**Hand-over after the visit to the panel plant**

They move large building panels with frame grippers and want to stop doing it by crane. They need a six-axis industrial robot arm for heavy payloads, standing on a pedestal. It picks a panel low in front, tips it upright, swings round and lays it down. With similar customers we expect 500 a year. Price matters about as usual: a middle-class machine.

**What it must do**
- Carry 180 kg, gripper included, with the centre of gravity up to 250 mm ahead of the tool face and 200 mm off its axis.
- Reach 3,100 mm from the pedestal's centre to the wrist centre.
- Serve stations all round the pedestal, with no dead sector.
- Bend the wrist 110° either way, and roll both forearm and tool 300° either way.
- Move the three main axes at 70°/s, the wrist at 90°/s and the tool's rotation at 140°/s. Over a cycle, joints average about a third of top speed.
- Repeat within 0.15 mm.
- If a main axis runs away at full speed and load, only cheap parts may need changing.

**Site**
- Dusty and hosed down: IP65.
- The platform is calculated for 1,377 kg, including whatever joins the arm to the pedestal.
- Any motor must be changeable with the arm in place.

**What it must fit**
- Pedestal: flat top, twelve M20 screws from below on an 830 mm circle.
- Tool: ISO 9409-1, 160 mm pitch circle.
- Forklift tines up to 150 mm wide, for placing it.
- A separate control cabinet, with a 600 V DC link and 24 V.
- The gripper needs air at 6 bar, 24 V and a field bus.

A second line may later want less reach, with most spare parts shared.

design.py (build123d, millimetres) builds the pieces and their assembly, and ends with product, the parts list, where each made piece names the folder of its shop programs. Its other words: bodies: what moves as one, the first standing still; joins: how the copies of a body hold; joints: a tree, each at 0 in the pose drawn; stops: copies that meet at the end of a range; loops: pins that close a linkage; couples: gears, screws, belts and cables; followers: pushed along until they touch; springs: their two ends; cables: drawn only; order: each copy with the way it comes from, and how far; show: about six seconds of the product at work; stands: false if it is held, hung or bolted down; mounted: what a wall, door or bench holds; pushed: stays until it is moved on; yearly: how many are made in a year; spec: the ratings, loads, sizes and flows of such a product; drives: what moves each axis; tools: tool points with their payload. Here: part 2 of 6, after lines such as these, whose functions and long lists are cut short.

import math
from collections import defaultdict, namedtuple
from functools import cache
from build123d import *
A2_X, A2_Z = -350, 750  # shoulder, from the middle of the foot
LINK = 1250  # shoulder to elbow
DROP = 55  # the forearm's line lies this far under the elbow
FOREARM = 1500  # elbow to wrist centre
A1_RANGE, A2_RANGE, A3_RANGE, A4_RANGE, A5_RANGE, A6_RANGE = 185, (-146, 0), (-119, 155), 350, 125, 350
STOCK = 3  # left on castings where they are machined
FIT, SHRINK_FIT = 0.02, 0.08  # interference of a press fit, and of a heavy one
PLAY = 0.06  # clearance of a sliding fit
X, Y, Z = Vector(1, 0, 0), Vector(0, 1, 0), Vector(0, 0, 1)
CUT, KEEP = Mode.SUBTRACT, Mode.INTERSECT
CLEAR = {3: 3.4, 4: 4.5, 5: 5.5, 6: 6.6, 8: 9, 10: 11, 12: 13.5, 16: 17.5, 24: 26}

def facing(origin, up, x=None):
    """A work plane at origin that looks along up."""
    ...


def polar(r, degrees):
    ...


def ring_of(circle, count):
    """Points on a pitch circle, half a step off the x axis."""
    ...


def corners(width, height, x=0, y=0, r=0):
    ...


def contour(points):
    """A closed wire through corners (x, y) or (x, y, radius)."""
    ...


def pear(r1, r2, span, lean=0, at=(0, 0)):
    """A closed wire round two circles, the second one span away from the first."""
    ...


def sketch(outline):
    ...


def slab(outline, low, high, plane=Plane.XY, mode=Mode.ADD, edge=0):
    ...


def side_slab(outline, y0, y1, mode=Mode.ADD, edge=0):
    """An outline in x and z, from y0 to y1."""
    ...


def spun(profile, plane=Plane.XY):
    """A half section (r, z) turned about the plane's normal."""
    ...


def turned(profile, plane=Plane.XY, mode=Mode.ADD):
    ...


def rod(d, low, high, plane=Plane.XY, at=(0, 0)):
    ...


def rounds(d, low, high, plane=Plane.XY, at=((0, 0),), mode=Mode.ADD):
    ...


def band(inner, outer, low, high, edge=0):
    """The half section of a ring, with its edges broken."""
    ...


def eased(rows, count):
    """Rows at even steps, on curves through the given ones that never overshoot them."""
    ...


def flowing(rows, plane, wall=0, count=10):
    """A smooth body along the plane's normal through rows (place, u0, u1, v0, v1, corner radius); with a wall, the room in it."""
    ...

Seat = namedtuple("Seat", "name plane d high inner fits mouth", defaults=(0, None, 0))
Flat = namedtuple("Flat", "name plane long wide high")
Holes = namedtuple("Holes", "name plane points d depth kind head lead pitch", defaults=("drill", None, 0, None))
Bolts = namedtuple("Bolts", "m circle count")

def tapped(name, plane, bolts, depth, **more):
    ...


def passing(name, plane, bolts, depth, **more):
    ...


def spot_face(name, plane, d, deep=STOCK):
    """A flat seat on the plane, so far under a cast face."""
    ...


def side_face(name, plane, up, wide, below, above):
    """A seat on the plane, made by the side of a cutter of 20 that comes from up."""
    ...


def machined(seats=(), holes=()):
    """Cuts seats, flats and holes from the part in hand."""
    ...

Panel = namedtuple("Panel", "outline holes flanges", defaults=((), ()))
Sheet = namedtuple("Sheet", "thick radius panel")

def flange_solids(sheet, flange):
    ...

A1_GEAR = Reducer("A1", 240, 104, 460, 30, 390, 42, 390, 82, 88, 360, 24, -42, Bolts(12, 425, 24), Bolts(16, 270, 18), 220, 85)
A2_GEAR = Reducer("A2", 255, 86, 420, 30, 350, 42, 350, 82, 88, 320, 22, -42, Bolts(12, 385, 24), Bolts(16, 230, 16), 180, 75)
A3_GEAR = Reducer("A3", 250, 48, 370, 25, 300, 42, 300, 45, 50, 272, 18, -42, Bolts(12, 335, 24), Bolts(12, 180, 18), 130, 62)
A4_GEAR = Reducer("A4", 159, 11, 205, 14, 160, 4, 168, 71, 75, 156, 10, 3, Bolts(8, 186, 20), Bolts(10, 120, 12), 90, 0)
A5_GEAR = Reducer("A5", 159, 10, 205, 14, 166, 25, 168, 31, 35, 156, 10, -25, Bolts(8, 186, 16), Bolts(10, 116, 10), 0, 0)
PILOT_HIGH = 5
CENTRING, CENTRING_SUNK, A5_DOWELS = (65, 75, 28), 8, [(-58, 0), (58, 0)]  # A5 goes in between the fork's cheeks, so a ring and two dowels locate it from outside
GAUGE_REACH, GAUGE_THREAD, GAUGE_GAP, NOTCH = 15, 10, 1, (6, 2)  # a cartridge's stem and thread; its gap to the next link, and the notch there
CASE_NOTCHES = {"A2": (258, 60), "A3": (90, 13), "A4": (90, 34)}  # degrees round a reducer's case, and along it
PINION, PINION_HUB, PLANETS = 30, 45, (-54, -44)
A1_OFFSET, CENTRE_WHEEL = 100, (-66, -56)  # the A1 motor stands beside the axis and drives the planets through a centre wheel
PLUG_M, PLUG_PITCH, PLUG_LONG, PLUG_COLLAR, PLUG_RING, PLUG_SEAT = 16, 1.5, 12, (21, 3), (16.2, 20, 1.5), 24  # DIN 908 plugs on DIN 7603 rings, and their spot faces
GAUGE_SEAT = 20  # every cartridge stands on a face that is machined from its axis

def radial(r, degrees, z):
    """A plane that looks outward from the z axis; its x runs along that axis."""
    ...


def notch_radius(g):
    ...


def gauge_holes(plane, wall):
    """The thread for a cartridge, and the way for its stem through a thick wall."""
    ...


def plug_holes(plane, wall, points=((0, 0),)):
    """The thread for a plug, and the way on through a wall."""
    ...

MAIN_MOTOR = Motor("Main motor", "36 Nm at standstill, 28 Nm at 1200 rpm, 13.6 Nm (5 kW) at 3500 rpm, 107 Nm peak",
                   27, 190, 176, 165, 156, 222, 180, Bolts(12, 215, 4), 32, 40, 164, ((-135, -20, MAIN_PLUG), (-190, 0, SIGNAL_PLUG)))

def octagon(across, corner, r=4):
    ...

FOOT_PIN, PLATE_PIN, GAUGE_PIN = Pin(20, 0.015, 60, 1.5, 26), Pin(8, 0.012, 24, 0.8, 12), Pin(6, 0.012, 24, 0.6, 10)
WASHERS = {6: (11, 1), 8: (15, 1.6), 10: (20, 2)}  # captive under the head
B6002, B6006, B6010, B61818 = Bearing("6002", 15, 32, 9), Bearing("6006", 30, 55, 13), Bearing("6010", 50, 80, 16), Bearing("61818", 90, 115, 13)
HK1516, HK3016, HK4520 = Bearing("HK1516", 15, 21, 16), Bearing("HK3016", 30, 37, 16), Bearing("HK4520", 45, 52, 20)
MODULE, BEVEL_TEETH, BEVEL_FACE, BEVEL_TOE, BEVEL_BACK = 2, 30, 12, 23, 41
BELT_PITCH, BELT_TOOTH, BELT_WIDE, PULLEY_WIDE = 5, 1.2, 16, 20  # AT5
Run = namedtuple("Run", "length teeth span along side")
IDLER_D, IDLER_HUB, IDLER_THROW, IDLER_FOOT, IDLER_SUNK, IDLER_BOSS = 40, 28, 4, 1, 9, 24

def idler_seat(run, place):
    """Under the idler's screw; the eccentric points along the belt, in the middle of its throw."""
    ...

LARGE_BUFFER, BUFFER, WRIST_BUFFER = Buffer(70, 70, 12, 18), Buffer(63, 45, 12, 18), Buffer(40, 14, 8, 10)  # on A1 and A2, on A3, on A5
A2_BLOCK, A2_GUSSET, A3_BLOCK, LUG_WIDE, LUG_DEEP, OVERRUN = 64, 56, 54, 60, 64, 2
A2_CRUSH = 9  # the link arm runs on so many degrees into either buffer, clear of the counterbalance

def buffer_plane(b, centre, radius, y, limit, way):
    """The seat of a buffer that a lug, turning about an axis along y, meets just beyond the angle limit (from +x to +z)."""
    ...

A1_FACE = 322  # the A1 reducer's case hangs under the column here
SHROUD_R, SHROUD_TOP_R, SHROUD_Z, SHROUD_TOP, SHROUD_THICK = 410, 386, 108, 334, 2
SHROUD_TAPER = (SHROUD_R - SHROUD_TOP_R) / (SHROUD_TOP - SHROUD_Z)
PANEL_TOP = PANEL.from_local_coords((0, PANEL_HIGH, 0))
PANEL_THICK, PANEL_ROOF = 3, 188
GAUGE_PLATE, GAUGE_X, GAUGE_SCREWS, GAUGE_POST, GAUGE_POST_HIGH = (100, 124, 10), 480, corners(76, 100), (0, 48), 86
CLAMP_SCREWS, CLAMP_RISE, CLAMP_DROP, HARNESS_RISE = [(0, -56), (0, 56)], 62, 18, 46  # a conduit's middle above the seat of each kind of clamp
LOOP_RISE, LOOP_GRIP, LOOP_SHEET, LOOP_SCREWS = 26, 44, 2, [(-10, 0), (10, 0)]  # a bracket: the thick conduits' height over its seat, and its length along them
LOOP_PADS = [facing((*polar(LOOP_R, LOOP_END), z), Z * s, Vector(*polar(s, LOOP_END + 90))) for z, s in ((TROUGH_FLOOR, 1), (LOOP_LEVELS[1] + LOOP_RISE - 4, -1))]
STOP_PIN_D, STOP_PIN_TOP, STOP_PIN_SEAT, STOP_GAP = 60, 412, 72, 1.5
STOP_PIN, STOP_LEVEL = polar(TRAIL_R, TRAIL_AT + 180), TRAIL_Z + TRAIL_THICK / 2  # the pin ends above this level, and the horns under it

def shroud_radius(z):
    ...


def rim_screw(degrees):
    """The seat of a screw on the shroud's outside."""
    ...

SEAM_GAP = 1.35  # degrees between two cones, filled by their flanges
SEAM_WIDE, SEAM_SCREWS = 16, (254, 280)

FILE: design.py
def shroud_seam(seg, end):
    """At one end (-1 or 1) of a segment that is centred on +x: the sheet's plane there, and the flange on it."""
    out, along = Vector(*polar(1, end * (seg.arc - SEAM_GAP) / 2)), Vector(*polar(1, end * (seg.arc - SEAM_GAP) / 2 - 90))
    slant = math.hypot(1, SHROUD_TAPER)
    plane = facing(out * shroud_radius(seg.low) + Z * seg.low, -(out + Z * SHROUD_TAPER) / slant, along)
    high = (SHROUD_TOP - seg.low) * slant
    ends = [(0, 0), (0, high)][::-end]
    holes = [((z - seg.low) * slant if end > 0 else high - (z - seg.low) * slant, SEAM_WIDE / 2, CLEAR[6]) for z in SEAM_SCREWS]
    return plane, (*ends, SEAM_GAP / 2 - 90, Panel([(0, 0), (high, 0), (high, SEAM_WIDE, 4), (0, SEAM_WIDE, 4)], holes))


SHROUD_SHEET = Sheet(SHROUD_THICK, 2.5, None)


@cache
def make_shroud(seg):
    dr, dz = polar(SHROUD_THICK, math.degrees(math.atan(SHROUD_TAPER)))
    low, high = (shroud_radius(seg.low), seg.low), (SHROUD_TOP_R, SHROUD_TOP)
    section = Plane.XZ * sketch([low, high, (high[0] - dr, high[1] - dz), (low[0] - dr, low[1] - dz)])
    with BuildPart() as shroud:
        revolve(Rot(0, 0, (SEAM_GAP - seg.arc) / 2) * section, Axis.Z, seg.arc - SEAM_GAP)
        for plane, flange in (shroud_seam(seg, end) for end in (-1, 1)):
            add([plane.location * s for s in flange_solids(SHROUD_SHEET, flange)])
        for a in seg.screws:
            rounds(CLEAR[6], -2 * SHROUD_THICK, 1, rim_screw(a), mode=CUT)
    return shroud.part


# ---------------------------------------------------------------- column
DISC_R, DISC_Z = 415, 338
RIGHT_WALL = 62  # its outer face carries the A2 reducer
A2_MOTOR_Y, A1_MOTOR_Z = -50, 484
A2_AXIS = facing((A2_X, 0, A2_Z), Y)
A1_MOTOR = facing((0, -A1_OFFSET, A1_MOTOR_Z), Z)
A2_MOTOR = facing((A2_X, A2_MOTOR_Y, A2_Z), -Y)
SHOULDER_ROWS = [(-290, 150, 0), (-255, 189, 0), (-200, 213, 0.2), (-120, 228, 0.6), (0, 233, 1), (RIGHT_WALL, 233, 1)]  # y, the head's radius, share of the right wall's height
WALL_TOPS = [(-200, 872, 958), (-100, 803, 915), (0, 748, 850), (100, 708, 785), (200, 686, 735), (300, 676, 702), (400, 668, 682), (490, 662, 670)]  # x, left, right
LEFT_FACE = ((-600, -236), (-120, -272), (300, -232))
REAR_PAD = LEFT_FACE[2][1] - 6  # the face of the raised pad beside the rear cover
BACK_TOP, BACK_FOLD, BACK_LOW = (400, 642), (454, 458), (464, DISC_Z)
TROUGH_ROWS = [(356, -150), (480, -130), (620, -118), (760, -116), (860, -142), (935, -200), (1000, -285)]  # z, the x of its front
TROUGH_RIGHT, TROUGH_REAR = 46, 338
EGG = (158, 66, 176, -42)  # the opening: radii, and the small end's distance and direction
DRUM_Y, DRUM_BOSS, TRUNNION = 232, 168, (335, 630)
HORN, SADDLE, DECK = (405, 450), 205, 14
TRUNNION_SEAT, TRUNNION_D = 60, 50
HARNESS_HOLE, HARNESS_D, GROMMET_WALL, GROMMET_LONG = (325, -40), 110, 7, 34
POCKET_LEFT, POCKET_RIGHT, POCKET_PITCH = (-80, -278, 468), (320, HORN[1], 468), 150  # at one height, so that the arm is lifted level
POCKET_BOLTS = [(0, 0), (POCKET_PITCH, 0)]
CONDUIT_D, CONDUIT_PORT = 72, (396, 420)
CLAMP_PAD = facing((35, -364, 383), Z)
FRONT_CLAMP, FRONT_GRIP = facing((-415, -52, 392), Z, -Y), 26  # the wall overhangs it, so its screw comes from below
FRONT_SCREW = facing(FRONT_CLAMP.from_local_coords((*CLAMP_SCREWS[1], -FRONT_GRIP)), -Z)
GUARD_AT, GUARD_SCREWS = (-215, 38, 972), [(-18, 0), (18, 0)]
A2_STOP_R, A2_STOP_Y, A2_LUG_AHEAD = 250, RIGHT_WALL + CASE_NOTCHES["A2"][1], 270 - CASE_NOTCHES["A2"][0]  # the lug stands this many degrees before the link arm's line
A2_BUFFERS = [buffer_plane(LARGE_BUFFER, (A2_X, A2_Z), A2_STOP_R, A2_STOP_Y, 180 + A2_LUG_AHEAD + limit, way) for limit, way in zip(A2_RANGE, (-1, 1))]
SEAL_D, SEAL_WIDE = 62, 8  # shaft seal 45 x 62 x 8


def back_plane(low, high):
    """The rear face between two points of the column's outline; across is +y."""
    return facing((low[0], 0, low[1]), Vector(high[1] - low[1], 0, low[0] - high[0]).normalized(), Y)


BACK_UPPER, BACK_LOWER = back_plane(BACK_FOLD, BACK_TOP), back_plane(BACK_LOW, BACK_FOLD)
COVER_RIGHT, COVER_SCREWS = 56, [(BACK_UPPER, (46, 178)), (BACK_LOWER, (46, 34))]
COVER_SIDE_SCREW = (395, 612)


def motor_seats(plane, m=MAIN_MOTOR):
    return [Seat("motor face", plane, 260, STOCK + 1, m.spigot - 30),
            Seat("motor pilot", plane.offset(-PILOT_HIGH), m.spigot + PLAY, PILOT_HIGH + STOCK + 1, 0, "bore")]


def seal_seat(plane):
    return Seat("seal seat", plane.offset(-SEAL_WIDE), SEAL_D, SEAL_WIDE + 1, 0, "bore", SEAL_WIDE)


def case_seats(plane, g):
    """For a reducer's case, on a plane that looks at the reducer."""
    return [Seat(f"{g.name} reducer face", plane, g.flange + 6, STOCK + 1, g.spigot - 30),
            Seat(f"{g.name} reducer bore", plane.offset(-g.sunk - 1), g.spigot + PLAY, g.sunk + 2, g.spigot - 70, "bore", g.sunk + 1)]


A1_CASE, A2_CASE = facing((0, 0, A1_FACE), -Z), A2_AXIS.offset(RIGHT_WALL)
A1_PLUG, A2_PLUGS = facing((135, -30, 424), Z), [(0, 113), (0, -113)]  # A1 is filled here; A2 is filled by its upper plug and emptied by the lower
COLUMN_EARTH = facing((222, -96, 424), Z)
PINION_BEARING = A1_MOTOR.offset(-88)  # a needle bearing just above the mesh takes the pinion's tooth force
GAUGE_TOP, A1_ZERO = PANEL_TOP.Z + PANEL_THICK + GAUGE_PLATE[2] + GAUGE_POST_HIGH, -5  # A1 is zeroed with its gauge over the post, at this angle
A1_GAUGE = Plane(Rot(0, 0, -A1_ZERO) * Pos(GAUGE_X + GAUGE_POST[0], GAUGE_POST[1], GAUGE_TOP + GAUGE_GAP + GAUGE_REACH))
KEEPER_AT, KEEPER_TOP = 18, 700  # a screw from above holds each trunnion pin, so far from its shoulder
PIN_SEATS = [facing((TRUNNION[0], DRUM_Y + s * (DRUM_BOSS + 0.5), TRUNNION[1]), Y * s, Z) for s in (-1, 1)]
KEEPERS = [facing((TRUNNION[0], p.offset(KEEPER_AT).origin.Y, KEEPER_TOP), Z) for p in PIN_SEATS]
# Screws that close spare threads in the bosses of the left wall.
BOSS_SCREWS = [*(facing((POCKET_LEFT[0] + u + 6, POCKET_LEFT[1] - 3, 639), -Y) for u, _ in POCKET_BOLTS), facing((349, REAR_PAD - 1, 589), -Y)]
COLUMN_SEATS = [*case_seats(A1_CASE, A1_GEAR), *case_seats(A2_CASE, A2_GEAR),
                Flat("motor face", A1_MOTOR, MAIN_MOTOR.flange + 10, MAIN_MOTOR.flange + 10, STOCK + 1), motor_seats(A1_MOTOR)[1], seal_seat(A1_MOTOR.offset(-PILOT_HIGH)), *motor_seats(A2_MOTOR), seal_seat(A2_MOTOR.offset(-PILOT_HIGH)),
                Seat("pinion bearing", PINION_BEARING, HK4520.outer - FIT, A1_MOTOR_Z - PILOT_HIGH - SEAL_WIDE - PINION_BEARING.origin.Z + 1, 0, "bore"), Seat("earth pad", COLUMN_EARTH, 40, STOCK + 1),
                Seat("plug's seat", A1_PLUG, 40, STOCK + 1)]
COLUMN_HOLES = [
    tapped("A1 case", A1_CASE, A1_GEAR.case_bolts, 24), tapped("A2 case", A2_CASE, A2_GEAR.case_bolts, 24),
    tapped("A1 motor", A1_MOTOR, MAIN_MOTOR.bolts, 20), tapped("A2 motor", A2_MOTOR, MAIN_MOTOR.bolts, 20),
    Holes("trunnions, in line", facing((TRUNNION[0], HORN[1], TRUNNION[1]), Y), [(0, 0)], TRUNNION_SEAT, HORN[1] - 15, "ream"),
    Holes("left fork pocket", facing(POCKET_LEFT, -Y), POCKET_BOLTS, 16, 22, "tap"),
    Holes("right fork pocket", facing(POCKET_RIGHT, Y, -X), POCKET_BOLTS, 16, 22, "tap"),
    *[Holes("rear cover", plane, [p], 6, 13, "tap") for plane, p in COVER_SCREWS],
    Holes("rear cover's side", facing((0, LEFT_FACE[2][1], 0), -Y), [COVER_SIDE_SCREW], 6, 13, "tap"),
    Holes("spare", facing((0, REAR_PAD, 0), -Y), [(334, 542), (334, 498)], 8, 12, "tap"),
    Holes("conduit clamp", CLAMP_PAD, CLAMP_SCREWS[1:], 8, 14, "tap"),
    Holes("guard", facing(GUARD_AT, Z), GUARD_SCREWS, 6, 13, "tap"),
    Holes("lifting eyes", Plane.XY.offset(946), [(-237, -165)], 16, 22, "tap"),
    *plug_holes(A1_PLUG, 40), *plug_holes(A2_MOTOR, 48, A2_PLUGS), spot_face("gauge seat", A1_GAUGE, GAUGE_SEAT),
    Holes("earth", COLUMN_EARTH, [(0, 0)], 6, 16, "tap"), Holes("stop pin", Plane.XY.offset(STOP_PIN_TOP), [STOP_PIN], STOP_PIN_D, STOP_PIN_SEAT + 5, "ream"), *gauge_holes(A1_GAUGE, 11),
    *[Holes("keeper", p, [(0, 0)], CLEAR[8], KEEPER_TOP - TRUNNION[1] - 20) for p in KEEPERS], *[Holes("spare", p, [(0, 0)], 8, 14, "tap") for p in BOSS_SCREWS],
    Holes("loop bracket", LOOP_PADS[1], LOOP_SCREWS, 6, 12, "tap"),
    Holes("well under the front clamp", FRONT_SCREW.offset(24), [(0, 0)], 16, 24, "blind"), Holes("front clamp", FRONT_SCREW, [(0, 0)], CLEAR[8], FRONT_GRIP + 1),
    *[Holes("buffer", p, [(0, 0)], LARGE_BUFFER.m, LARGE_BUFFER.stud + 3, "tap") for p in A2_BUFFERS]]


def shoulder_section(y, r, share):
    head = [(A2_X + u, A2_Z + v) for u, v in (polar(r, a) for a in (222, 200, 175, 150, 125, 100, 76))]
    line = [(-262, DISC_Z - 10), (-300 - share * 25, 415), *head, *((x, left + share * (right - left)) for x, left, right in WALL_TOPS)]
    points = [Vector(x, y, z) for x, z in line]
    foot = Vector(points[-1].X, y, points[0].Z)
    steps = [0, 0.8, 3, 3.8, 4.7, 5.6, 6.5, 7.4, 8.3, 9.4, 10.6, 11.7, 12.8, 13.8, 14.8, 15.8, 16.7]
    return Wire([Edge.make_spline(points, parameters=steps), Edge.make_line(points[-1], foot), Edge.make_line(foot, points[0])])


@cache
def column_casting():
    left = LEFT_FACE[2][1]
    plan = Wire([Edge.make_three_point_arc(*LEFT_FACE), *Wire.make_polygon([LEFT_FACE[2], (500, left), (500, 100), (-600, 100), LEFT_FACE[0]], close=False).edges()])
    slope = (BACK_FOLD[0] - BACK_TOP[0]) / (BACK_TOP[1] - BACK_FOLD[1])
    with BuildPart() as walls:
        add(Solid.make_loft([shoulder_section(*row) for row in eased(SHOULDER_ROWS, 12)]))
        slab(plan, 0, 1100, mode=KEEP)
        side_slab([(-700, DISC_Z), BACK_LOW, (*BACK_FOLD, 60), (BACK_TOP[0] - 400 * slope, BACK_TOP[1] + 400), (-700, 1042)], -400, 400, KEEP)
        side_slab(pear(*EGG, at=(A2_X, A2_Z)), -300, -200, CUT)
        left_faces = [f for f in walls.faces() if f.normal_at().Y < -0.95 and f.center().Y < left + 1]
        fillet([e for f in left_faces for e in f.edges() if e.center().Z > DISC_Z + 1 and abs(e.center().X - LEFT_FACE[2][0]) > 1], 9)
        for p in A2_BUFFERS:  # each block runs deep into the wall, and has a gusset beside the lug's way
            outline = [(-110, -190), (-110, -61), (-52, -61), (-35, -35), (-35, 33, 22), (38, 33, 22), (38, -70, 40), (-70, -190)]
            slab([(u, v * p.y_dir.Y, *r) for u, v, *r in outline], -A2_BLOCK, 0, p)
            gusset = [(-110, -190), (-110, -61), (38, -61), (38, -70), (-70, -190)]
            loft([p.offset(z) * sketch([(u - z, v * p.y_dir.Y) for u, v in gusset]) for z in (0, A2_GUSSET)], ruled=True)
        side_slab([(298, 400), (320, 400), (320, 457), (416, 474, 3), (366, 640, 8), (298, 612, 50)], REAR_PAD, left + 6)
        slab([(100, -250), (100, -259), (318, -256, 8), (318, left + 6)], DISC_Z + 10, 420)  # a ledge at the foot of the left wall
        # the trough for the A1 motor, and the room round the A2 motor with its opening
        add(Solid.make_loft([Plane.XY.offset(z) * contour([(x, -256, 45), (100, -248, 700), (TROUGH_REAR, -212, 25), (TROUGH_REAR, TROUGH_RIGHT, 25), (x, TROUGH_RIGHT, 60)])
                             for z, x in eased(TROUGH_ROWS, 10)]), mode=CUT)
        turned([(0, -228), (186, -228, 12), (208, -150, 200), (218, -60, 200), (218, TROUGH_RIGHT - 2), (0, TROUGH_RIGHT - 2)], A2_AXIS, CUT)
        side_slab([(-262, 362), (-90, 362), (-90, 600), (-400, 600), (-400, 570, 20)], -246, TROUGH_RIGHT - 4, CUT)
        side_slab([(300, 354), (520, 354), (520, 630), (385, 630, 10), (372, 654, 10), (300, 660)], -210, 35, CUT)  # rear window
        side_slab(corners(130, 84, CONDUIT_PORT[0] + 20, CONDUIT_PORT[1], 14), -260, -190, CUT)
    level, tilted = [facing((TRUNNION[0], DRUM_Y, TRUNNION[1]), Vector(-polar(1, a)[0], 0, polar(1, a)[1]), Y) for a in (0, 27)]
    with BuildPart() as hollow:  # the cradle is a closed box, for the pull of the springs twists it
        slab([(20, 354), (230, 354, 400), (HORN[0], 404, 10), (HORN[0], 470 - DECK, 10), (20, 470 - DECK)], 110 + DECK, BACK_LOW[0] - 40, Plane.YZ)
        rounds(2 * (SADDLE + DECK), -260, 260, level, mode=CUT)
        rounds(410 + 2 * DECK, -260, 40, tilted, at=[(0, -22)], mode=CUT)
    with BuildPart() as cradle:
        slab([(RIGHT_WALL - 10, DISC_Z), (230, DISC_Z, 500), (HORN[1], 398, 20), (HORN[1], 470), (RIGHT_WALL - 10, 470)], 110, BACK_LOW[0] - 16, Plane.YZ)
        add(hollow.part, mode=CUT)
        rounds(2 * SADDLE, -260, 260, level, mode=CUT)
        rounds(410, -260, 40, tilted, at=[(0, -22)], mode=CUT)  # the drum swings here
        side_slab([(96, 404), (BACK_LOW[0] - 8, 404), (BACK_LOW[0] - 8, 480, 30), (410, 600, 100), (388, 712, 22), (322, 712, 22), (225, 580, 200), (96, 452, 20)], *HORN, edge=6)
        side_slab([(196, 500, 8), (430, 500, 8), (400, 560, 8), (244, 560, 8)], HORN[0] - 1, HORN[1] - 16, CUT)
    with BuildPart() as column:
        add([walls.part, cradle.part])
        turned([(0, DISC_Z), (DISC_R, DISC_Z, 4), (DISC_R, 351, 7), (244, 376, 40), (190, 406, 60), (0, 406)])
        turned([(0, A2_MOTOR_Y - STOCK), (126, A2_MOTOR_Y - STOCK, 4), (150, -28, 30), (164, -12), (196, 12, 20), (220, 20), (220, RIGHT_WALL - 1),
                (A2_GEAR.flange / 2 + 2, RIGHT_WALL - 1), (A2_GEAR.flange / 2 + 2, RIGHT_WALL + STOCK), (0, RIGHT_WALL + STOCK)], A2_AXIS)
        slab(octagon(MAIN_MOTOR.flange + 4, 20, 10), 400 - A1_MOTOR_Z, STOCK, A1_MOTOR)
        rounds(36, -30, STOCK, A1_PLUG)
        rounds(84, 20, 50, facing((TRUNNION[0], 0, TRUNNION[1]), Y))
        for x in (POCKET_LEFT[0], POCKET_LEFT[0] + POCKET_PITCH):  # pads for the fork pocket
            side_slab(corners(64, 232, x, 548, 28), POCKET_LEFT[1], -250)
        add([rod(26, -24, 0, p) for p in (*BOSS_SCREWS, *KEEPERS)] + [rod(26, -40, -20, KEEPERS[0])])
        slab(corners(60, 30, -16, 0, 14), DISC_Z - A1_GAUGE.origin.Z, STOCK, A1_GAUGE)
        slab(corners(40, 28, *CLAMP_SCREWS[1], 10), -40, 0, FRONT_CLAMP)
        rounds(46, 900, 946, at=[(-237, -165)])
        slab(corners(64, 40, *GUARD_AT[:2], 10), GUARD_AT[2] - 40, GUARD_AT[2])
        slab(corners(40, 28, *CLAMP_SCREWS[1], 10), -27, 0, CLAMP_PAD)
        rounds(30, -50, STOCK, COLUMN_EARTH)
        # the underside, and the oil rooms of both reducers
        turned([(236, 300), (402, 300), (400, 339, 4), (238, 364, 8)], mode=CUT)
        turned(band(0, 2 * 234, A1_FACE - STOCK, DISC_Z + 2))
        r1, r2 = A1_GEAR.spigot / 2 - STOCK, A2_GEAR.spigot / 2 - STOCK
        turned([(0, 10), (r1, 10), (r1, STOCK - A1_GEAR.sunk - 1), (166, STOCK - A1_GEAR.sunk - 1), (162, -72, 8), (0, -72)], A1_CASE, CUT)
        turned([(0, 10), (r2, 10), (r2, STOCK - A2_GEAR.sunk - 1), (146, STOCK - A2_GEAR.sunk - 1), (140, -64, 4), (100, -84, 20), (0, -84)], A2_CASE, CUT)
        slab(octagon(140, 40, 10), 380 - A1_MOTOR_Z, -28, A1_MOTOR, CUT)
        slab(corners(150, 76), -2, HK4520.wide + 2, PINION_BEARING)
        rounds(STOP_PIN_D + 36, STOP_PIN_TOP - STOP_PIN_SEAT, STOP_PIN_TOP, at=[STOP_PIN])
        rounds(STOP_PIN_D + 6, A1_FACE - 2 * STOCK, STOP_PIN_TOP - STOP_PIN_SEAT, at=[STOP_PIN], mode=CUT)
        slab(corners(LOOP_GRIP, 64, r=8), -17, 0, LOOP_PADS[1])
        rounds(26, 0, 20, KEEPERS[1], mode=CUT)
        for plane, d, deep in ((A1_MOTOR, PINION_HUB + 2, 92), (A2_MOTOR, PINION_HUB + 7, 40)):
            rounds(d, -deep, 10, plane, mode=CUT)
            rounds(MAIN_MOTOR.spigot - 2 * STOCK, STOCK - PILOT_HIGH, 10, plane, mode=CUT)
        rounds(HARNESS_D, 330, 400, at=[HARNESS_HOLE], mode=CUT)
        side_slab(corners(130, TRUNNION_SEAT + 8, TRUNNION[0] - 31, TRUNNION[1], 33), -56, 20, CUT)  # the inner trunnion pin goes in here
        for x in (208, 290):  # the cradle's core comes out here, clear of the oil room of A1
            side_slab(corners(60, 44, x, 408, 20), TROUGH_RIGHT - 6, RIGHT_WALL + 2, CUT)
    return column.part


@cache
def make_column():
    with BuildPart() as column:
        add(column_casting())
        machined(COLUMN_SEATS, COLUMN_HOLES)
    return column.part


# ---------------------------------------------------------------- link arm: origin on A2, z toward the elbow
LINK_FOOT, LINK_FOOT_PLATE = RIGHT_WALL + A2_GEAR.face, 28
A3_FACE = 140
LINK_HEAD, LINK_HEAD_PLATE = A3_FACE + A3_GEAR.face, 22
LINK_ROWS = [(-10, -186, 160, 156, 318, 40), (120, -186, 148, 156, 372, 44), (280, -178, 136, 160, 405, 48), (520, -152, 133, 176, 416, 48), (800, -128, 135, 186, 408, 46),
             (1000, -124, 140, 194, 378, 42), (1130, -140, 148, 196, 335, 36), (LINK + 10, -152, 152, 196, 286, 30)]  # z, front, rear, inner, outer, corner
LINK_WALL = 9
CRANK_R = 200  # the counterbalance's pin lies on the line from A2 to the trunnions when the link arm is upright
CRANK_PIN = polar(CRANK_R, math.degrees(math.atan2(TRUNNION[1] - A2_Z, TRUNNION[0] - A2_X)))
CRANK_PIN_D, EYE_WIDE, LUG_GAP, LUG_OUT = 40, 40, 62, 302
DISH_R, DISH_AHEAD = 169, 14  # the link arm's back is dished for the drum's nose, and runs out ahead of it at 45 degrees
CRANK_SEAT, CRANK_HEAD, CRANK_SCREWS = facing((CRANK_PIN[0], LUG_OUT - 12, CRANK_PIN[1]), Y), 70, [(0, -27), (0, 27)]
FOOT_PLANE, HEAD_PLANE = facing((0, LINK_FOOT, 0), -Y), facing((0, LINK_HEAD, LINK), -Y)
A3_STOP_R, A3_STOP_Y = 222, A3_FACE + CASE_NOTCHES["A3"][1]
# The outer end of each stop's lug carries the axis's gauge
A2_GAUGE = Plane(Rot(0, -A2_LUG_AHEAD, 0) * facing((0, A2_STOP_Y, A2_STOP_R + LUG_DEEP / 2), Z).location)
A3_GAUGE = facing((0, A3_STOP_Y, LINK - A3_STOP_R - LUG_DEEP / 2), -Z)
A2_REACH, A3_REACH = [r + LUG_DEEP / 2 - notch_radius(g) - GAUGE_GAP for r, g in ((A2_STOP_R, A2_GEAR), (A3_STOP_R, A3_GEAR))]
LINK_EARTH = facing((0, LINK_FOOT + LINK_FOOT_PLATE, 40), Y, Z)
LINK_CLAMPS = [facing((-10, 402, 200), Y, Z), facing((10, 394, 1015), Y, Z)]
CLAMP_BOSS = 34  # the screws of these two clamps also hold the motor harness inside the link arm


def output_seats(plane, g, plate):
    """For a reducer's carrier, on a plane that looks at the reducer: face, pilot, and the screws' seat behind the plate."""
    back = facing(plane.origin - plane.z_dir * plate, -plane.z_dir)
    return [Seat(f"{g.name} carrier face", plane, g.body + 30, STOCK + 1, g.pilot - 30),
            Seat(f"{g.name} carrier pilot", plane.offset(-PILOT_HIGH), g.pilot + PLAY, PILOT_HIGH + STOCK + 1, 0, "bore"),
            Seat(f"{g.name} screw seat", back, g.out_bolts.circle + 2 * g.out_bolts.m, STOCK + 1, g.out_bolts.circle - 44 + 2 * g.out_bolts.m - 20)]


LINK_SEATS = [*output_seats(FOOT_PLANE, A2_GEAR, LINK_FOOT_PLATE), *output_seats(HEAD_PLANE, A3_GEAR, LINK_HEAD_PLATE),
              Seat("crank pin's head", CRANK_SEAT, CRANK_HEAD + 2, 42), Seat("earth pad", LINK_EARTH, 84, STOCK + 1),
              *[side_face("gauge seat", p, -Y, LUG_WIDE + 2, GAUGE_SEAT / 2, 30) for p in (A2_GAUGE, A3_GAUGE)]]

LINK_HOLES = [passing("A2 carrier", FOOT_PLANE, A2_GEAR.out_bolts, LINK_FOOT_PLATE + 1), passing("A3 carrier", HEAD_PLANE, A3_GEAR.out_bolts, LINK_HEAD_PLATE + 1),
              Holes("crank pin, in line", facing((CRANK_PIN[0], LUG_OUT, CRANK_PIN[1]), Y), [(0, 0)], CRANK_PIN_D, LUG_OUT - LINK_FOOT, "ream"),
              *[Holes("clamps", p, CLAMP_SCREWS, CLEAR[8], CLAMP_BOSS + 1) for p in LINK_CLAMPS], Holes("earth", LINK_EARTH, [(0, 0)], 6, 16, "tap"),
              Holes("crank pin's head", CRANK_SEAT, CRANK_SCREWS, 6, 13, "tap"),
              *gauge_holes(A2_GAUGE, LUG_DEEP), *gauge_holes(A3_GAUGE, LUG_DEEP)]


@cache
def link_casting():
    foot, head = facing((0, 0, 0), Y), facing((0, 0, LINK), Y)
    lean, back = math.degrees(math.atan2(CRANK_PIN[1], CRANK_PIN[0])), OVERRUN + A2_CRUSH - 90 - A2_RANGE[0]
    nose = Plane((Pos(A2_X, 0, A2_Z) * Rot(0, back, 0)).inverse() * drum_place(back)).offset(GUIDE_FRONT + DISH_AHEAD)
    dish = lambda wall: [(0, -200), (DISH_R + wall, -200), (DISH_R + wall, wall * (math.sqrt(2) - 1), 30 + wall), (0, DISH_R + wall * math.sqrt(2))]
    with BuildPart() as room:
        add(flowing(LINK_ROWS, Plane.XY, LINK_WALL, 12))
        slab(corners(600, 1000), 0, LINK, mode=KEEP)
        turned([(0, 170), (179, 170), (179, 200, 100), (163, 302, 10), (0, 302)], foot)
        turned([(0, 200), (152, 200), (148, 271, 8), (0, 271)], head)
        rounds(372, 100, LINK_FOOT + LINK_FOOT_PLATE + STOCK, foot, mode=CUT)
        rounds(316, 100, LINK_HEAD + LINK_HEAD_PLATE + STOCK, head, mode=CUT)
        side_slab([(180, 170), (134, 20, 60), (134, -50, 60), (24, -200), (300, -200), (300, 170)], 100, 320, CUT)
        turned(dish(LINK_WALL), nose, CUT)
        for p in LINK_CLAMPS:
            slab(corners(40, 140, r=6), -CLAMP_BOSS, 0, p, CUT)
        for z, y in ((A2_STOP_R, 200), (LINK - A3_STOP_R, 236)):  # ribs behind the lugs of the stops
            side_slab(corners(400, 30, 0, z), 100, y, CUT)
    with BuildPart() as link:
        add(flowing(LINK_ROWS, Plane.XY, count=12))
        turned(dish(0), nose, CUT)
        turned([(0, LINK_FOOT - STOCK), (160, LINK_FOOT - STOCK), (162, LINK_FOOT + 3), (190, LINK_FOOT + 3, 5), (190, 200, 100), (172, 312, 18), (0, 312)], foot)
        turned([(0, LINK_HEAD - STOCK), (140, LINK_HEAD - STOCK), (142, LINK_HEAD + 3), (164, LINK_HEAD + 3, 5), (158, 280, 16), (0, 280)], head)
        side_slab(pear(140, 56, CRANK_R, lean), LINK_FOOT + 8, LUG_OUT, edge=10)  # lugs of the crank pin
        slab(corners(LUG_WIDE, 70, 0, 11, 3), -LUG_DEEP, STOCK, A2_GAUGE)
        slab(corners(LUG_WIDE, 76, 0, -10, 3), -LUG_DEEP, STOCK, A3_GAUGE)
        for p in LINK_CLAMPS:
            slab(corners(44, 140, r=16), -32, 0, p)
        rounds(90, 185, 198, foot.shift_origin((14, 0, 930)))
        rounds(30, 395, 421, foot, at=[(-85, -470), (-75, -610)])
        add(room.part, mode=CUT)
        # a bowl round the screws at each end
        side_slab(pear(148, 110, 45, 90), LINK_FOOT + LINK_FOOT_PLATE + STOCK, 440, CUT)
        side_slab(pear(118, 86, 85, -90, (0, LINK)), LINK_HEAD + LINK_HEAD_PLATE + STOCK, 440, CUT)
        # the rod swings between the lugs
        px, pz = CRANK_PIN
        side_slab([(px + 140, pz + 230), (px - 8, pz + 74, 30), (px - 47, pz + 14, 40), (px - 47, pz - 18), (px - 165, pz - 185), (px + 140, pz - 185)], DRUM_Y - LUG_GAP / 2, DRUM_Y + LUG_GAP / 2, CUT)
        rounds(50, 170, 215, foot.shift_origin((12, 0, 797)), mode=CUT)
    return link.part


@cache
def make_link_arm():
    with BuildPart() as link:
        add(link_casting())
        machined(LINK_SEATS, LINK_HOLES)
    return link.part


# ---------------------------------------------------------------- arm: origin on A3, the wrist toward -x
ARM_FRONT, ARM_REAR, MOTOR_PLATE = -555, 195, 20
EXTENSION = 400
FORK_ROOT = 345  # from the wrist centre
ARM_D, ARM_WALL = 232, 12
FIN_ROWS = [(-400, -60, 60, -150, 40, 40), (-250, -72, 72, -180, 88, 44), (-80, -80, 80, -222, 142, 42), (80, -84, 84, -272, 178, 32), (ARM_REAR + STOCK, -88, 88, -306, 198, 24)]  # x, left, right, low, high, corner
WRIST_LINE = facing((0, 0, -DROP), X)
MOTOR_PITCH, REAR_TEETH, WRIST_TEETH = 159.5, 48, 36
A4_BELT, A5_BELT = 148, ARM_REAR - IDLER_FOOT - PULLEY_WIDE  # where the pulleys' teeth begin, along the arm
REAR_RUN = Run(560, REAR_TEETH, MOTOR_PITCH, MOTOR_PITCH / 2, -1)
# Both idlers lie on the left, behind a flush cover. That of A4 stands on the bulkhead and that of A5 on the motor plate, so each has room for a key at its screw.
# The belts are measured and tensioned through the two windows, with the motors on
REAR_RUNS = [WRIST_LINE.offset(A4_BELT).location * Rot(0, 0, -90), WRIST_LINE.offset(A5_BELT + PULLEY_WIDE).location * Rot(0, 0, 90) * Rot(180, 0, 0)]
A4_IDLER, A5_IDLER = [idler_seat(REAR_RUN, place) for place in REAR_RUNS]
SIDE_SEAT, SIDE_COVER, SIDE_WINDOW = facing((165, -85, -DROP), -Y, Z), (264, 54, 3), (70, 38)
SIDE_SCREWS = [(s * u, 0) for s in (-1, 1) for u in (32, 124)]
A3_MOTOR, A3_CASE = facing((0, -68, 0), -Y), facing((0, A3_FACE, 0), Y)
BULKHEAD, A3_SEAL = (105, 125), 66
A3_PLUG, A3_DRAIN = facing((0, 86, 187), Z), facing((0, 86, -187), -Z)  # the lower plug lies in a recess in the arm's side, open below
JOINT_BOLTS, JOINT_PILOT = Bolts(10, 160, 12), 124
PLATE_SCREWS = [(s * 77, z) for s in (-1, 1) for z in (-160, 0, 160)] + [(s * 40, z) for s in (-1, 1) for z in (-238, 241)]
PLATE_DOWELS, PLATE_JACKS = [(s * 78, s * 190) for s in (-1, 1)], [(s * 78, -s * 190) for s in (-1, 1)]
A3_BUFFERS = [buffer_plane(BUFFER, (0, 0), A3_STOP_R, A3_STOP_Y, -limit, way) for limit, way in zip(A3_RANGE, (1, -1))]
A3_BUTTRESS = 70  # it braces each buffer's block on the side of the lug, which passes over it
RAIL_FEET, RAIL_SCREWS = [(-235, 102), (165, 198)], [(0, -22), (0, 22)]
ARM_CAP = facing((-408, -112, -38), Vector(0, -0.98, 0.2).normalized()).offset(10)
ARM_CLAMP = facing((-10, -100, -218), -Y, Vector(*polar(1, -20)).rotate(Axis.X, 90))
SUPPLY_PAD = facing((-330, 0, 84), Z)
Sleeve = namedtuple("Sleeve", "bearing outer flange bolts start seat end")  # a bearing cartridge along its shaft
LONG_SLEEVE = Sleeve(B6006, 66, B61818.bore + FIT / 2, Bolts(5, 78, 6), BEVEL_BACK, 102, 120)  # its flange is ground, for it is also the seat of the trunnion bearing
SHORT_SLEEVE = LONG_SLEEVE._replace(flange=90, seat=56, end=71)
DRIVE_SLEEVE = Sleeve(B6010, 94, 122, Bolts(6, 108, 6), 96, BULKHEAD[1], 138)
PULLEY_SHAFT_SEAT = BULKHEAD[1] - B6002.wide


def sleeve_seats(plane, s, deep):
    return [Seat("sleeve flange", plane, round(s.flange) + 1.5, STOCK + 1, s.outer - 30), Seat("sleeve bore", plane.offset(-deep), s.outer + PLAY, deep + STOCK + 1, 0, "bore")]


ARM_NOSE = facing((ARM_FRONT, 0, -DROP), -X)
ARM_SEATS = [
    *case_seats(A3_CASE, A3_GEAR), *motor_seats(A3_MOTOR), seal_seat(A3_CASE.offset(-A3_SEAL)),
    Seat("extension face", ARM_NOSE, ARM_D + 20, STOCK + 1, JOINT_PILOT - 30), Seat("extension pilot", ARM_NOSE.offset(-PILOT_HIGH - 1), JOINT_PILOT + PLAY, PILOT_HIGH + STOCK + 2, 70, "bore"),
    Flat("motor plate face", facing((ARM_REAR, 0, -DROP), X, Z), 540, 200, STOCK + 1),
    Flat("side cover's seat", SIDE_SEAT, SIDE_COVER[0] + 2, SIDE_COVER[1] + 2, SIDE_COVER[2] + 1),
    *[Flat("belt window", SIDE_SEAT.shift_origin(SIDE_SEAT.origin + Z * s * MOTOR_PITCH / 2).offset(-20), *SIDE_WINDOW, 21) for s in (-1, 1)],
    Flat("drain plug's recess", facing(A3_DRAIN.from_local_coords((0, PLUG_SEAT / 2, 32)), Y), 56, 64, 31),
    side_face("plug's seat", A3_PLUG, Y, 36, 19, 19), Seat("idler boss", A4_IDLER, IDLER_BOSS + 6, STOCK + 1), *sleeve_seats(WRIST_LINE.offset(BULKHEAD[1]), DRIVE_SLEEVE, 32),
    *[Seat("pulley shaft bearing", facing((PULLEY_SHAFT_SEAT, 0, s * MOTOR_PITCH - DROP), X), B6002.outer - FIT, B6002.wide + STOCK + 1, 0, "bore") for s in (-1, 1)]]
ARM_HOLES = [
    tapped("A3 case", A3_CASE, A3_GEAR.case_bolts, 24), tapped("A3 motor", A3_MOTOR, MAIN_MOTOR.bolts, 20), tapped("extension", ARM_NOSE, JOINT_BOLTS, 22),
    Holes("motor plate", WRIST_LINE.offset(ARM_REAR), PLATE_SCREWS, 8, 20, "tap"), tapped("drive sleeve", WRIST_LINE.offset(BULKHEAD[1]), DRIVE_SLEEVE.bolts, 14),
    Holes("shaft room", WRIST_LINE.offset(PULLEY_SHAFT_SEAT), [(0, -MOTOR_PITCH), (0, MOTOR_PITCH)], 25, 14, "blind"),
    Holes("plate dowels", WRIST_LINE.offset(ARM_REAR), PLATE_DOWELS, 8, PLATE_PIN.pressed + 3, "ream"),
    *[Holes("hose rail", facing((x, 0, z), Z), RAIL_SCREWS, 8, 16, "tap") for x, z in RAIL_FEET],
    Holes("supply plate", SUPPLY_PAD, RAIL_SCREWS, 8, 18, "tap"), Holes("hose clamp", ARM_CLAMP, CLAMP_SCREWS, 8, 16, "tap"),
    Holes("hand hole", ARM_CAP, [(0, 0)], 70, 34), Holes("idler", A4_IDLER, [(0, 0)], 8, 16, "tap"), Holes("side cover", SIDE_SEAT, SIDE_SCREWS, 5, 11, "tap"),
    *plug_holes(A3_PLUG, 75), *plug_holes(A3_DRAIN, 75),
    *[Holes("buffer", p, [(0, 0)], BUFFER.m, BUFFER.stud + 3, "tap") for p in A3_BUFFERS]]


@cache
def arm_casting():
    r, elbow = ARM_D / 2, facing((0, 0, 0), Y)
    with BuildPart() as room:
        add(flowing(FIN_ROWS[:-1] + [(ARM_REAR + 10, *FIN_ROWS[-1][1:])], Plane.YZ, ARM_WALL + 7, 8))
        turned([(0, ARM_FRONT + 30), (r - ARM_WALL, ARM_FRONT + 30, 12), (r - ARM_WALL + 2, -250, 900), (r - ARM_WALL - 10, -20, 300), (40, 120), (0, 120)], WRIST_LINE)
        slab(corners(BULKHEAD[1] + STOCK - BULKHEAD[0], 300, (sum(BULKHEAD) + STOCK) / 2), -400, 400, mode=CUT)
        turned([(0, -130), (139, -130), (139, -64), (122, -62), (122, -42, 6), (0, -42)], elbow, CUT)
        turned([(0, 58), (60, 58), (70, 64), (128, 64), (190, 90), (190, 150), (0, 150)], elbow, CUT)
    with BuildPart() as arm:
        add(flowing(FIN_ROWS, Plane.YZ, count=8))
        turned([(0, ARM_FRONT - STOCK), (r, ARM_FRONT - STOCK), (r + 2, -250, 900), (r - 8, -10, 300), (70, 130), (0, 130)], WRIST_LINE)
        turned([(0, -76), (137, -76, 3), (141, -40), (141, 40), (166, 66, 30), (184, 108, 10), (184, A3_FACE + STOCK), (0, A3_FACE + STOCK)], elbow)
        rounds(104, -22, 0, ARM_CAP)
        rounds(34, -45, STOCK, A3_PLUG)
        rounds(34, -45, STOCK, A3_DRAIN)
        slab(corners(*SIDE_COVER[:2], r=9), -10, SIDE_COVER[2], SIDE_SEAT)
        slab(corners(44, 140, r=16), -50, 0, ARM_CLAMP)
        add([WRIST_LINE.location * Pos(*p, ARM_FRONT + 9) * Solid.make_sphere(6) for p in ring_of(ARM_D - 5, 20)])
        for x, z in (*RAIL_FEET, (SUPPLY_PAD.origin.X, SUPPLY_PAD.origin.Z)):
            slab(corners(46, 76, x, 0, 12), z - 32, z)
        for p in A3_BUFFERS:
            s = p.y_dir.Y
            slab([(-100, -98 * s), (-30, -98 * s), (32, -44 * s), (32, 30 * s, 20), (-32, 30 * s, 20), (-32, -16 * s), (-100, -16 * s)], -A3_BLOCK, 0, p)
            loft([p.offset(z) * sketch([(-100, -98 * s), (u - 62, -98 * s), (u, -44 * s), (u, -35 * s), (-100, -35 * s)]) for z, u in ((0, 32), (A3_BUTTRESS, -26))], ruled=True)
        add(room.part, mode=CUT)
        rounds(IDLER_BOSS, BULKHEAD[1] - A4_IDLER.origin.X, STOCK, A4_IDLER)
        rounds(262, STOCK, 70, A3_MOTOR, mode=CUT)  # the A3 motor sits in a dish
        rs = A3_GEAR.spigot / 2 - STOCK
        turned([(0, 10), (rs, 10), (rs, STOCK - A3_GEAR.sunk - 1), (120, STOCK - A3_GEAR.sunk - 1), (114, -A3_SEAL, 4), (0, -A3_SEAL)], A3_CASE, CUT)
        rounds(PINION_HUB + 7, -100, 100, elbow, mode=CUT)
        rounds(100, ARM_FRONT - 10, ARM_FRONT + 40, WRIST_LINE, mode=CUT)
        rounds(DRIVE_SLEEVE.outer - 2 * STOCK, BULKHEAD[0] - 25, BULKHEAD[1] + 5, WRIST_LINE, mode=CUT)
    return arm.part


@cache
def make_arm_housing():
    with BuildPart() as arm:
        add(arm_casting())
        machined(ARM_SEATS, ARM_HOLES)
    return arm.part


# Extension and wrist housing: z runs forward from each one's rear face.
BELL_D, NECK_D, JOINT_FLANGE, JOINT_BORE = 244, 216, 20, 108
WRIST_BOLTS, WRIST_PILOT = Bolts(8, 226, 12), 196  # a straight driver of 18 passes the wrist over either flat side of the fork
EXTENSION_OUT = [(ARM_D / 2 - 1.5, 0), (ARM_D / 2, 1.5), (NECK_D / 2, 325, 60), (BELL_D / 2, 358, 25), (BELL_D / 2, EXTENSION - 1.5), (BELL_D / 2 - 1.5, EXTENSION)]
EXTENSION_HOLES = [passing("to the arm", facing((0, 0, 0), -Z), JOINT_BOLTS, JOINT_FLANGE + 1), tapped("wrist housing", Plane.XY.offset(EXTENSION), WRIST_BOLTS, 25)]
EXTENSION_BACK = Seat("screw seat", Plane.XY.offset(JOINT_FLANGE), JOINT_BOLTS.circle + 25, STOCK + 1)  # faced from behind, through the bore
EXTENSION_SEATS = [
    Seat("rear face", facing((0, 0, 0), -Z), ARM_D + 10, PILOT_HIGH + STOCK + 1, JOINT_PILOT, "spigot"), Seat("spigot's end", facing((0, 0, -PILOT_HIGH), -Z), JOINT_PILOT + 20, STOCK + 1, 80),
    Seat("front face", Plane.XY.offset(EXTENSION), BELL_D + 10, STOCK + 1, 170), Seat("wrist pilot", Plane.XY.offset(EXTENSION - PILOT_HIGH - 1), WRIST_PILOT + 4 * PLAY, PILOT_HIGH + STOCK + 2, 150, "bore")]


@cache
def extension_casting():
    with BuildPart() as tube:
        turned([(JOINT_BORE / 2, -PILOT_HIGH - STOCK), (JOINT_PILOT / 2 + STOCK, -PILOT_HIGH - STOCK), (JOINT_PILOT / 2 + STOCK, -STOCK), (ARM_D / 2 - 2, -STOCK), (ARM_D / 2, 3), *EXTENSION_OUT[2:4],
                (BELL_D / 2, EXTENSION - 3), (BELL_D / 2 - 2, EXTENSION + STOCK), (94, EXTENSION + STOCK), (94, 330, 100), (NECK_D / 2 - 12, 290, 100), (ARM_D / 2 - 12, JOINT_FLANGE - 1, 10),
                (EXTENSION_BACK.d / 2 - 0.5, JOINT_FLANGE - 1), (EXTENSION_BACK.d / 2 - 1.5, JOINT_FLANGE + STOCK), (JOINT_BORE / 2, JOINT_FLANGE + STOCK)])
    return tube.part


@cache
def make_extension():
    with BuildPart() as tube:
        add(extension_casting())
        machined([*EXTENSION_SEATS, EXTENSION_BACK], EXTENSION_HOLES)
    return tube.part


HOUSING_REAR = ARM_FRONT - EXTENSION
A4_FACE = FORK_ROOT - FOREARM  # the A4 reducer's case turns with the fork; its carrier stands
HOUSING_LONG, HOUSING_WEB, WEB_THICK = HOUSING_REAR - A4_FACE - A4_GEAR.thick - 5, HOUSING_REAR - A4_FACE - A4_GEAR.face, 20
HOUSING_GRIP = 136
A4_GAUGE = radial(notch_radius(A4_GEAR) + GAUGE_GAP + GAUGE_REACH, -CASE_NOTCHES["A4"][0], HOUSING_REAR - A4_FACE - CASE_NOTCHES["A4"][1])
HOUSING_CAP = facing((*polar(BELL_D / 2 + 2, 150), 88), Vector(*polar(1, 150)), Z)
HOUSING_CLAMP = facing((BELL_D / 2 + 4, 0, 40), X, Z)
HOUSING_SEATS = [
    Seat("rear face", facing((0, 0, 0), -Z), BELL_D + 10, PILOT_HIGH + STOCK + 1, WRIST_PILOT, "spigot"), Seat("spigot's end", facing((0, 0, -PILOT_HIGH), -Z), WRIST_PILOT + 20, STOCK + 1, 160),
    Seat("screw seat", facing((0, 0, HOUSING_WEB - WEB_THICK), -Z), A4_GEAR.out_bolts.circle + 26, STOCK + 1, 60),
    Seat("front face", Plane.XY.offset(HOUSING_LONG), BELL_D, STOCK + 1, 160), Seat("A4 carrier face", Plane.XY.offset(HOUSING_WEB), A4_GEAR.body + 8, STOCK + 1, 60),
    Seat("A4 carrier pilot", Plane.XY.offset(HOUSING_WEB - PILOT_HIGH), A4_GEAR.pilot + PLAY, PILOT_HIGH + STOCK + 1, 0, "bore")]
HOUSING_HOLES = [passing("A4 carrier", Plane.XY.offset(HOUSING_WEB), A4_GEAR.out_bolts, WEB_THICK + 1),
                 Holes("screw wells", Plane.XY.offset(HOUSING_LONG), ring_of(*WRIST_BOLTS[1:]), 18, HOUSING_LONG - HOUSING_GRIP, "blind"),
                 passing("to the extension", Plane.XY.offset(HOUSING_GRIP), WRIST_BOLTS, HOUSING_GRIP + 1), spot_face("gauge seat", A4_GAUGE, 18, 12), *gauge_holes(A4_GAUGE, 13),
                 Holes("sight hole for the couplings", HOUSING_CAP, [(0, 0)], 25, 43), Holes("hose clamp", HOUSING_CLAMP, CLAMP_SCREWS, 8, 16, "tap"),
                 Holes("spare", radial(BELL_D / 2, 180, 36), [(0, 0)], 8, 14, "tap")]


@cache
def housing_casting():
    front, rear = HOUSING_WEB + STOCK, HOUSING_WEB - WEB_THICK - STOCK
    with BuildPart() as housing:
        turned([(92, -PILOT_HIGH - STOCK), (WRIST_PILOT / 2 + STOCK, -PILOT_HIGH - STOCK), (WRIST_PILOT / 2 + STOCK, -STOCK), (BELL_D / 2 - 2, -STOCK), (BELL_D / 2, 3), (BELL_D / 2, HOUSING_LONG - 44, 8),
                (113, HOUSING_LONG - 33, 20), (102, HOUSING_LONG + STOCK), (89, HOUSING_LONG + STOCK), (89, front, 1), (36, front), (36, rear), (94, rear, 14)])
        rounds(62, -10, 0, HOUSING_CAP)
        slab(corners(44, 140, r=16), -24, 0, HOUSING_CLAMP)
    return housing.part


@cache
def make_wrist_housing():
    with BuildPart() as housing:
        add(housing_casting())
        machined(HOUSING_SEATS, HOUSING_HOLES)
    return housing.part


# ---------------------------------------------------------------- fork and swing body: origin at the wrist centre, the flange toward -x
A5_FACE, A6_FACE = -80, -165
THIN_CHEEK, THICK_CHEEK, BELT_FLOOR, COVER_TOP = (-150, A5_FACE - A5_GEAR.face), (104, 150), LONG_SLEEVE.end, 180
CHEEK_R, CHEEK_SUNK, ROOT_FLANGE, ROOT_GROOVE, ROOT_NECK = 94, 16, 20, 12, 162
A6_APEX, A5_APEX = 172, 264.5  # where the cross shafts leave the forearm's line
INNER_BELT, OUTER_BELT = 128, 150  # where the pulleys' teeth begin, across the fork
A6_RUN, A5_RUN = Run(525, WRIST_TEETH, A6_APEX, 96, 1), Run(710, WRIST_TEETH, A5_APEX, 96, -1)
INNER_RUN, OUTER_RUN = [facing((0, y, 0), Y).location for y in (INNER_BELT, OUTER_BELT)]
FORK_IDLERS = [idler_seat(run, INNER_RUN) for run in (A6_RUN, A5_RUN)]  # the outer belt's idler stands on a spacer
FORK_ROWS = [(-100, -147, 128, -96, 96, 14), (0, -147, 128, -96, 96, 16), (110, -145, 128, -101, 101, 34), (220, -126, 124, -103, 103, 70), (FORK_ROOT - ROOT_FLANGE - ROOT_GROOVE, -103, 106, -102, 102, 99)]
BELT_CASE = (CHEEK_R - 4, 64, 257)  # radii and span of its outline
BELT_SCREWS = [polar(BELT_CASE[0] - 8, a) for a in (150, 210)] + [(x, s * (BELT_CASE[0] - 8 - x * 0.1)) for x in (0, 95, 190, 270) for s in (-1, 1)]
ROUND_COVER, ROUND_COVER_BOLTS = 168, Bolts(6, 88, 4)
ROOT, OUTER_CHEEK, BELT_RIM = facing((FORK_ROOT, 0, 0), X), facing((0, THIN_CHEEK[0], 0), -Y), facing((0, THICK_CHEEK[1], 0), Y)
CROSS_SEATS = [facing((x, LONG_SLEEVE.seat, 0), Y, Z) for x in (A6_APEX, A5_APEX)]
STUB_SEAT = facing((A5_APEX + SHORT_SLEEVE.seat, 0, 0), X)
A5_PAD, A5_OVERRUN, A5_SQUEEZE = 130, 1, 2.5  # the seat of the A5 carrier; degrees from the range to the buffers, and on into them
NOSE = [(78, 0), (96, 100, 200), (102, STOCK - A6_FACE)]  # the swing body's outline round A6
A5_STOP_R, A5_STOP_AT = 130, 98.7  # where it meets the buffers, along its line and off it
A5_GAUGE, FORK_PLUGS = (48, 57), [facing((255, 0, s * 98), Z * s) for s in (1, -1)]  # the plugs are sunk, out of the way of the wrist screws' driver
A5_GAUGE_SEAT = facing((A5_GAUGE[0], LONG_SLEEVE.seat - 3 + GAUGE_GAP + GAUGE_REACH, A5_GAUGE[1]), Y)
# A screwed ring clamps the outer ring of the trunnion bearing; it is notched for the gauge
RETAINER, RETAINER_BOLTS, RETAINER_NIP = (109, 142, 3), Bolts(5, 130, 6), 0.04
RETAINER_SEAT = facing((0, BELT_FLOOR - RETAINER_NIP, 0), Y, Z)
CHEEK_RECESS = facing((108, -141, 0), -Y, Z)


def nose_line(side, overrun):
    """The A6 axis so far beyond one end of the A5 range; x points at the fork's throat."""
    c, s = polar(1, 180 - A5_RANGE - overrun)
    return facing((0, 0, 0), Vector(c, 0, side * s), Vector(s, 0, -side * c))


A5_BUFFERS = [facing(p.from_local_coords((A5_STOP_AT + WRIST_BUFFER.high, 0, A5_STOP_R)), -p.x_dir, Y) for p in (nose_line(s, A5_OVERRUN) for s in (1, -1))]
# These two faces look away from the spindle; a disc cutter reaches behind them.
FORK_BACKS = [Seat("nut seat", facing((FORK_ROOT - ROOT_FLANGE, 0, 0), -X), A4_GEAR.flange + 2, STOCK + 1, ROOT_NECK + 6),
              Seat("A5 carrier face", facing((0, THIN_CHEEK[1], 0), Y), A5_PAD + 3, STOCK + 1)]
FORK_SEATS = [
    Seat("root face", ROOT, 215, STOCK + 1, 130), Seat("A4 case pilot", ROOT.offset(-PILOT_HIGH), A4_GEAR.spigot + PLAY, PILOT_HIGH + STOCK + 1, 60, "bore"),
    sleeve_seats(STUB_SEAT, SHORT_SLEEVE, 24)[0]._replace(high=FORK_ROOT - PILOT_HIGH - STUB_SEAT.origin.X + 1), sleeve_seats(STUB_SEAT, SHORT_SLEEVE, 24)[1],
    Flat("belt cover face", facing((115, THICK_CHEEK[1], 0), Y), 440, 200, STOCK + 1),
    *[s for p in CROSS_SEATS for a, b in [sleeve_seats(p, LONG_SLEEVE, 32)] for s in (a._replace(high=BELT_FLOOR - LONG_SLEEVE.seat + 1), b)],
    *[Seat("idler boss", p, IDLER_BOSS + 6, STOCK + 1) for p in FORK_IDLERS],
    Seat("retainer's seat", RETAINER_SEAT, RETAINER[1] + 3, STOCK + 1, 100), Flat("recess", CHEEK_RECESS, 76, 32, 8),
    Seat("trunnion bearing", facing((0, BELT_FLOOR - B61818.wide, 0), Y), B61818.outer - FIT, B61818.wide + 1, 70, "bore"),
    Seat("round cover face", OUTER_CHEEK, ROUND_COVER + 14, STOCK + 1),
    Seat("A5 centring bore", facing((0, THIN_CHEEK[1] + STOCK + 0.5, 0), -Y), CENTRING[1] - FIT, THIN_CHEEK[1] - THIN_CHEEK[0] + STOCK + 1.5, 0, "bore")]
FORK_HOLES = [
    passing("root screws", ROOT, A4_GEAR.case_bolts, ROOT_FLANGE + 1), tapped("stub sleeve", STUB_SEAT, SHORT_SLEEVE.bolts, 9),
    *[tapped("cross sleeve", p, LONG_SLEEVE.bolts, 14) for p in CROSS_SEATS],
    Holes("belt cover", BELT_RIM, BELT_SCREWS, 6, 14, "tap"), *[Holes("idler", p, [(0, 0)], 8, 15, "tap") for p in FORK_IDLERS],
    passing("A5 carrier", OUTER_CHEEK, A5_GEAR.out_bolts, THIN_CHEEK[1] - THIN_CHEEK[0] + 1, head=(WASHERS[10][0] + 1, CHEEK_SUNK)),
    Holes("A5 dowels", OUTER_CHEEK, A5_DOWELS, 10, THIN_CHEEK[1] - THIN_CHEEK[0] + 1, "ream"), tapped("round cover", OUTER_CHEEK, ROUND_COVER_BOLTS, 13),
    spot_face("gauge seat", A5_GAUGE_SEAT, 18, 9), *gauge_holes(A5_GAUGE_SEAT, 12),
    Holes("grease ways to A4", ROOT.offset(-PILOT_HIGH), [(-56, z) for z in (-20, 20)], 10, 44), tapped("retainer", RETAINER_SEAT, RETAINER_BOLTS, 10.5),
    *[h for p in FORK_PLUGS for h in (spot_face("plug's seat", p, PLUG_SEAT, 6), *plug_holes(p, 40))], *[Holes("buffer", p, [(0, 0)], WRIST_BUFFER.m, WRIST_BUFFER.stud + 2, "tap") for p in A5_BUFFERS]]


@cache
def fork_casting():
    neck, along, r = FORK_ROOT - ROOT_FLANGE, facing((0, 0, 0), X), ROOT_NECK / 2
    noses = [nose_line(s, A5_OVERRUN + A5_SQUEEZE) for s in (1, -1)]
    scoop = lambda more: [(0, 60), (88 + more, 60), (NOSE[1][0] + more, 100), (NOSE[2][0] + more + 1, 162), (NOSE[2][0] + more + 1, 230), (0, 230)]
    with BuildPart() as room:  # for the bevel gears; it narrows toward the root
        side_slab([(129, 0, 32), (192, 78, 20), (232, 84, 20), (300, 62, 20), (300, -62, 20), (232, -84, 20), (192, -78, 20)], -88, 78, edge=6)
        turned([(0, 100), (130, 100), (130, 220), (76, 301), (0, 301)], along, KEEP)
        add([spun(scoop(8), p) for p in noses], mode=CUT)
        add([spun([(0, -20), (9, -20), (WRIST_BUFFER.d / 2 + 5, -6), (WRIST_BUFFER.d / 2 + 5, 20), (0, 20)], p) for p in A5_BUFFERS], mode=CUT)
    with BuildPart() as fork:
        add(flowing(FORK_ROWS, Plane.YZ, count=9))
        side_slab([(-CHEEK_R, -CHEEK_R + 4, 90), (130, -112), (400, -112), (400, 112), (130, 112), (-CHEEK_R, CHEEK_R - 4, 90)], -200, 200, KEEP)
        side_slab(pear(*BELT_CASE), THICK_CHEEK[0] - 24, THICK_CHEEK[1] + STOCK)
        rounds(ROUND_COVER + 8, -10, STOCK, OUTER_CHEEK)
        turned([(0, neck - 30), (r, neck - 30), (r, neck - STOCK), (A4_GEAR.flange / 2, neck - STOCK), (A4_GEAR.flange / 2, FORK_ROOT + STOCK), (0, FORK_ROOT + STOCK)], along)
        turned([(r, neck - ROOT_GROOVE, 3), (106, neck - ROOT_GROOVE), (106, neck - STOCK), (r, neck - STOCK, 3)], along, CUT)
        # the throat: the swing body's nose comes this far at either end of its range
        side_slab([(-150, -200), (278, -200), (120, 0, 24), (278, 200), (-150, 200)], THIN_CHEEK[1] - 2, THICK_CHEEK[0], CUT, 10)
        add([spun(scoop(1), p) for p in noses] + [rod(WRIST_BUFFER.d + 2, 0, 30, p) for p in A5_BUFFERS], mode=CUT)
        rounds(A5_PAD, THIN_CHEEK[1] - 4, THIN_CHEEK[1] + STOCK, facing((0, 0, 0), Y))
        # rooms for belts and bevel gears
        side_slab(pear(BELT_CASE[0] - 16, BELT_CASE[1] - 9, BELT_CASE[2] - 1), BELT_FLOOR, 200, CUT)
        add([rod(16, BELT_FLOOR - 1, THICK_CHEEK[1] + STOCK, facing((0, 0, 0), Y), p) for p in BELT_SCREWS])
        for p in FORK_IDLERS:
            rounds(IDLER_BOSS, BELT_FLOOR - 1 - p.origin.Y, STOCK, p)
        rounds(RETAINER[1] + 2, -1, STOCK, RETAINER_SEAT)
        add(room.part, mode=CUT)
        rounds(B61818.outer - 7, 90, 130, facing((0, 0, 0), Y), mode=CUT)
        for p in (*CROSS_SEATS, STUB_SEAT):
            rounds(LONG_SLEEVE.outer - 2 * STOCK, -34, 30, p, mode=CUT)
    return fork.part


@cache
def make_fork():
    with BuildPart() as fork:
        add(fork_casting())
        machined([*FORK_SEATS, *FORK_BACKS], FORK_HOLES)
    return fork.part


SWING_R = 101
A5_CASE, A6_CASE = facing((0, A5_FACE, 0), -Y), facing((A6_FACE, 0, 0), -X)
SWING_SLEEVES = [facing((0, LONG_SLEEVE.seat, 0), Y), facing((-LONG_SLEEVE.seat, 0, 0), -X)]
SWING_PLUG = facing((SWING_R - 2, 0, 0), X)  # for A5 and the bevel gears
A6_PLUGS = [facing((-124, s * 91, 0), Y * s, Z) for s in (-1, 1)]  # grease goes into the A6 reducer's room by one and out by the other; each lies in a recess
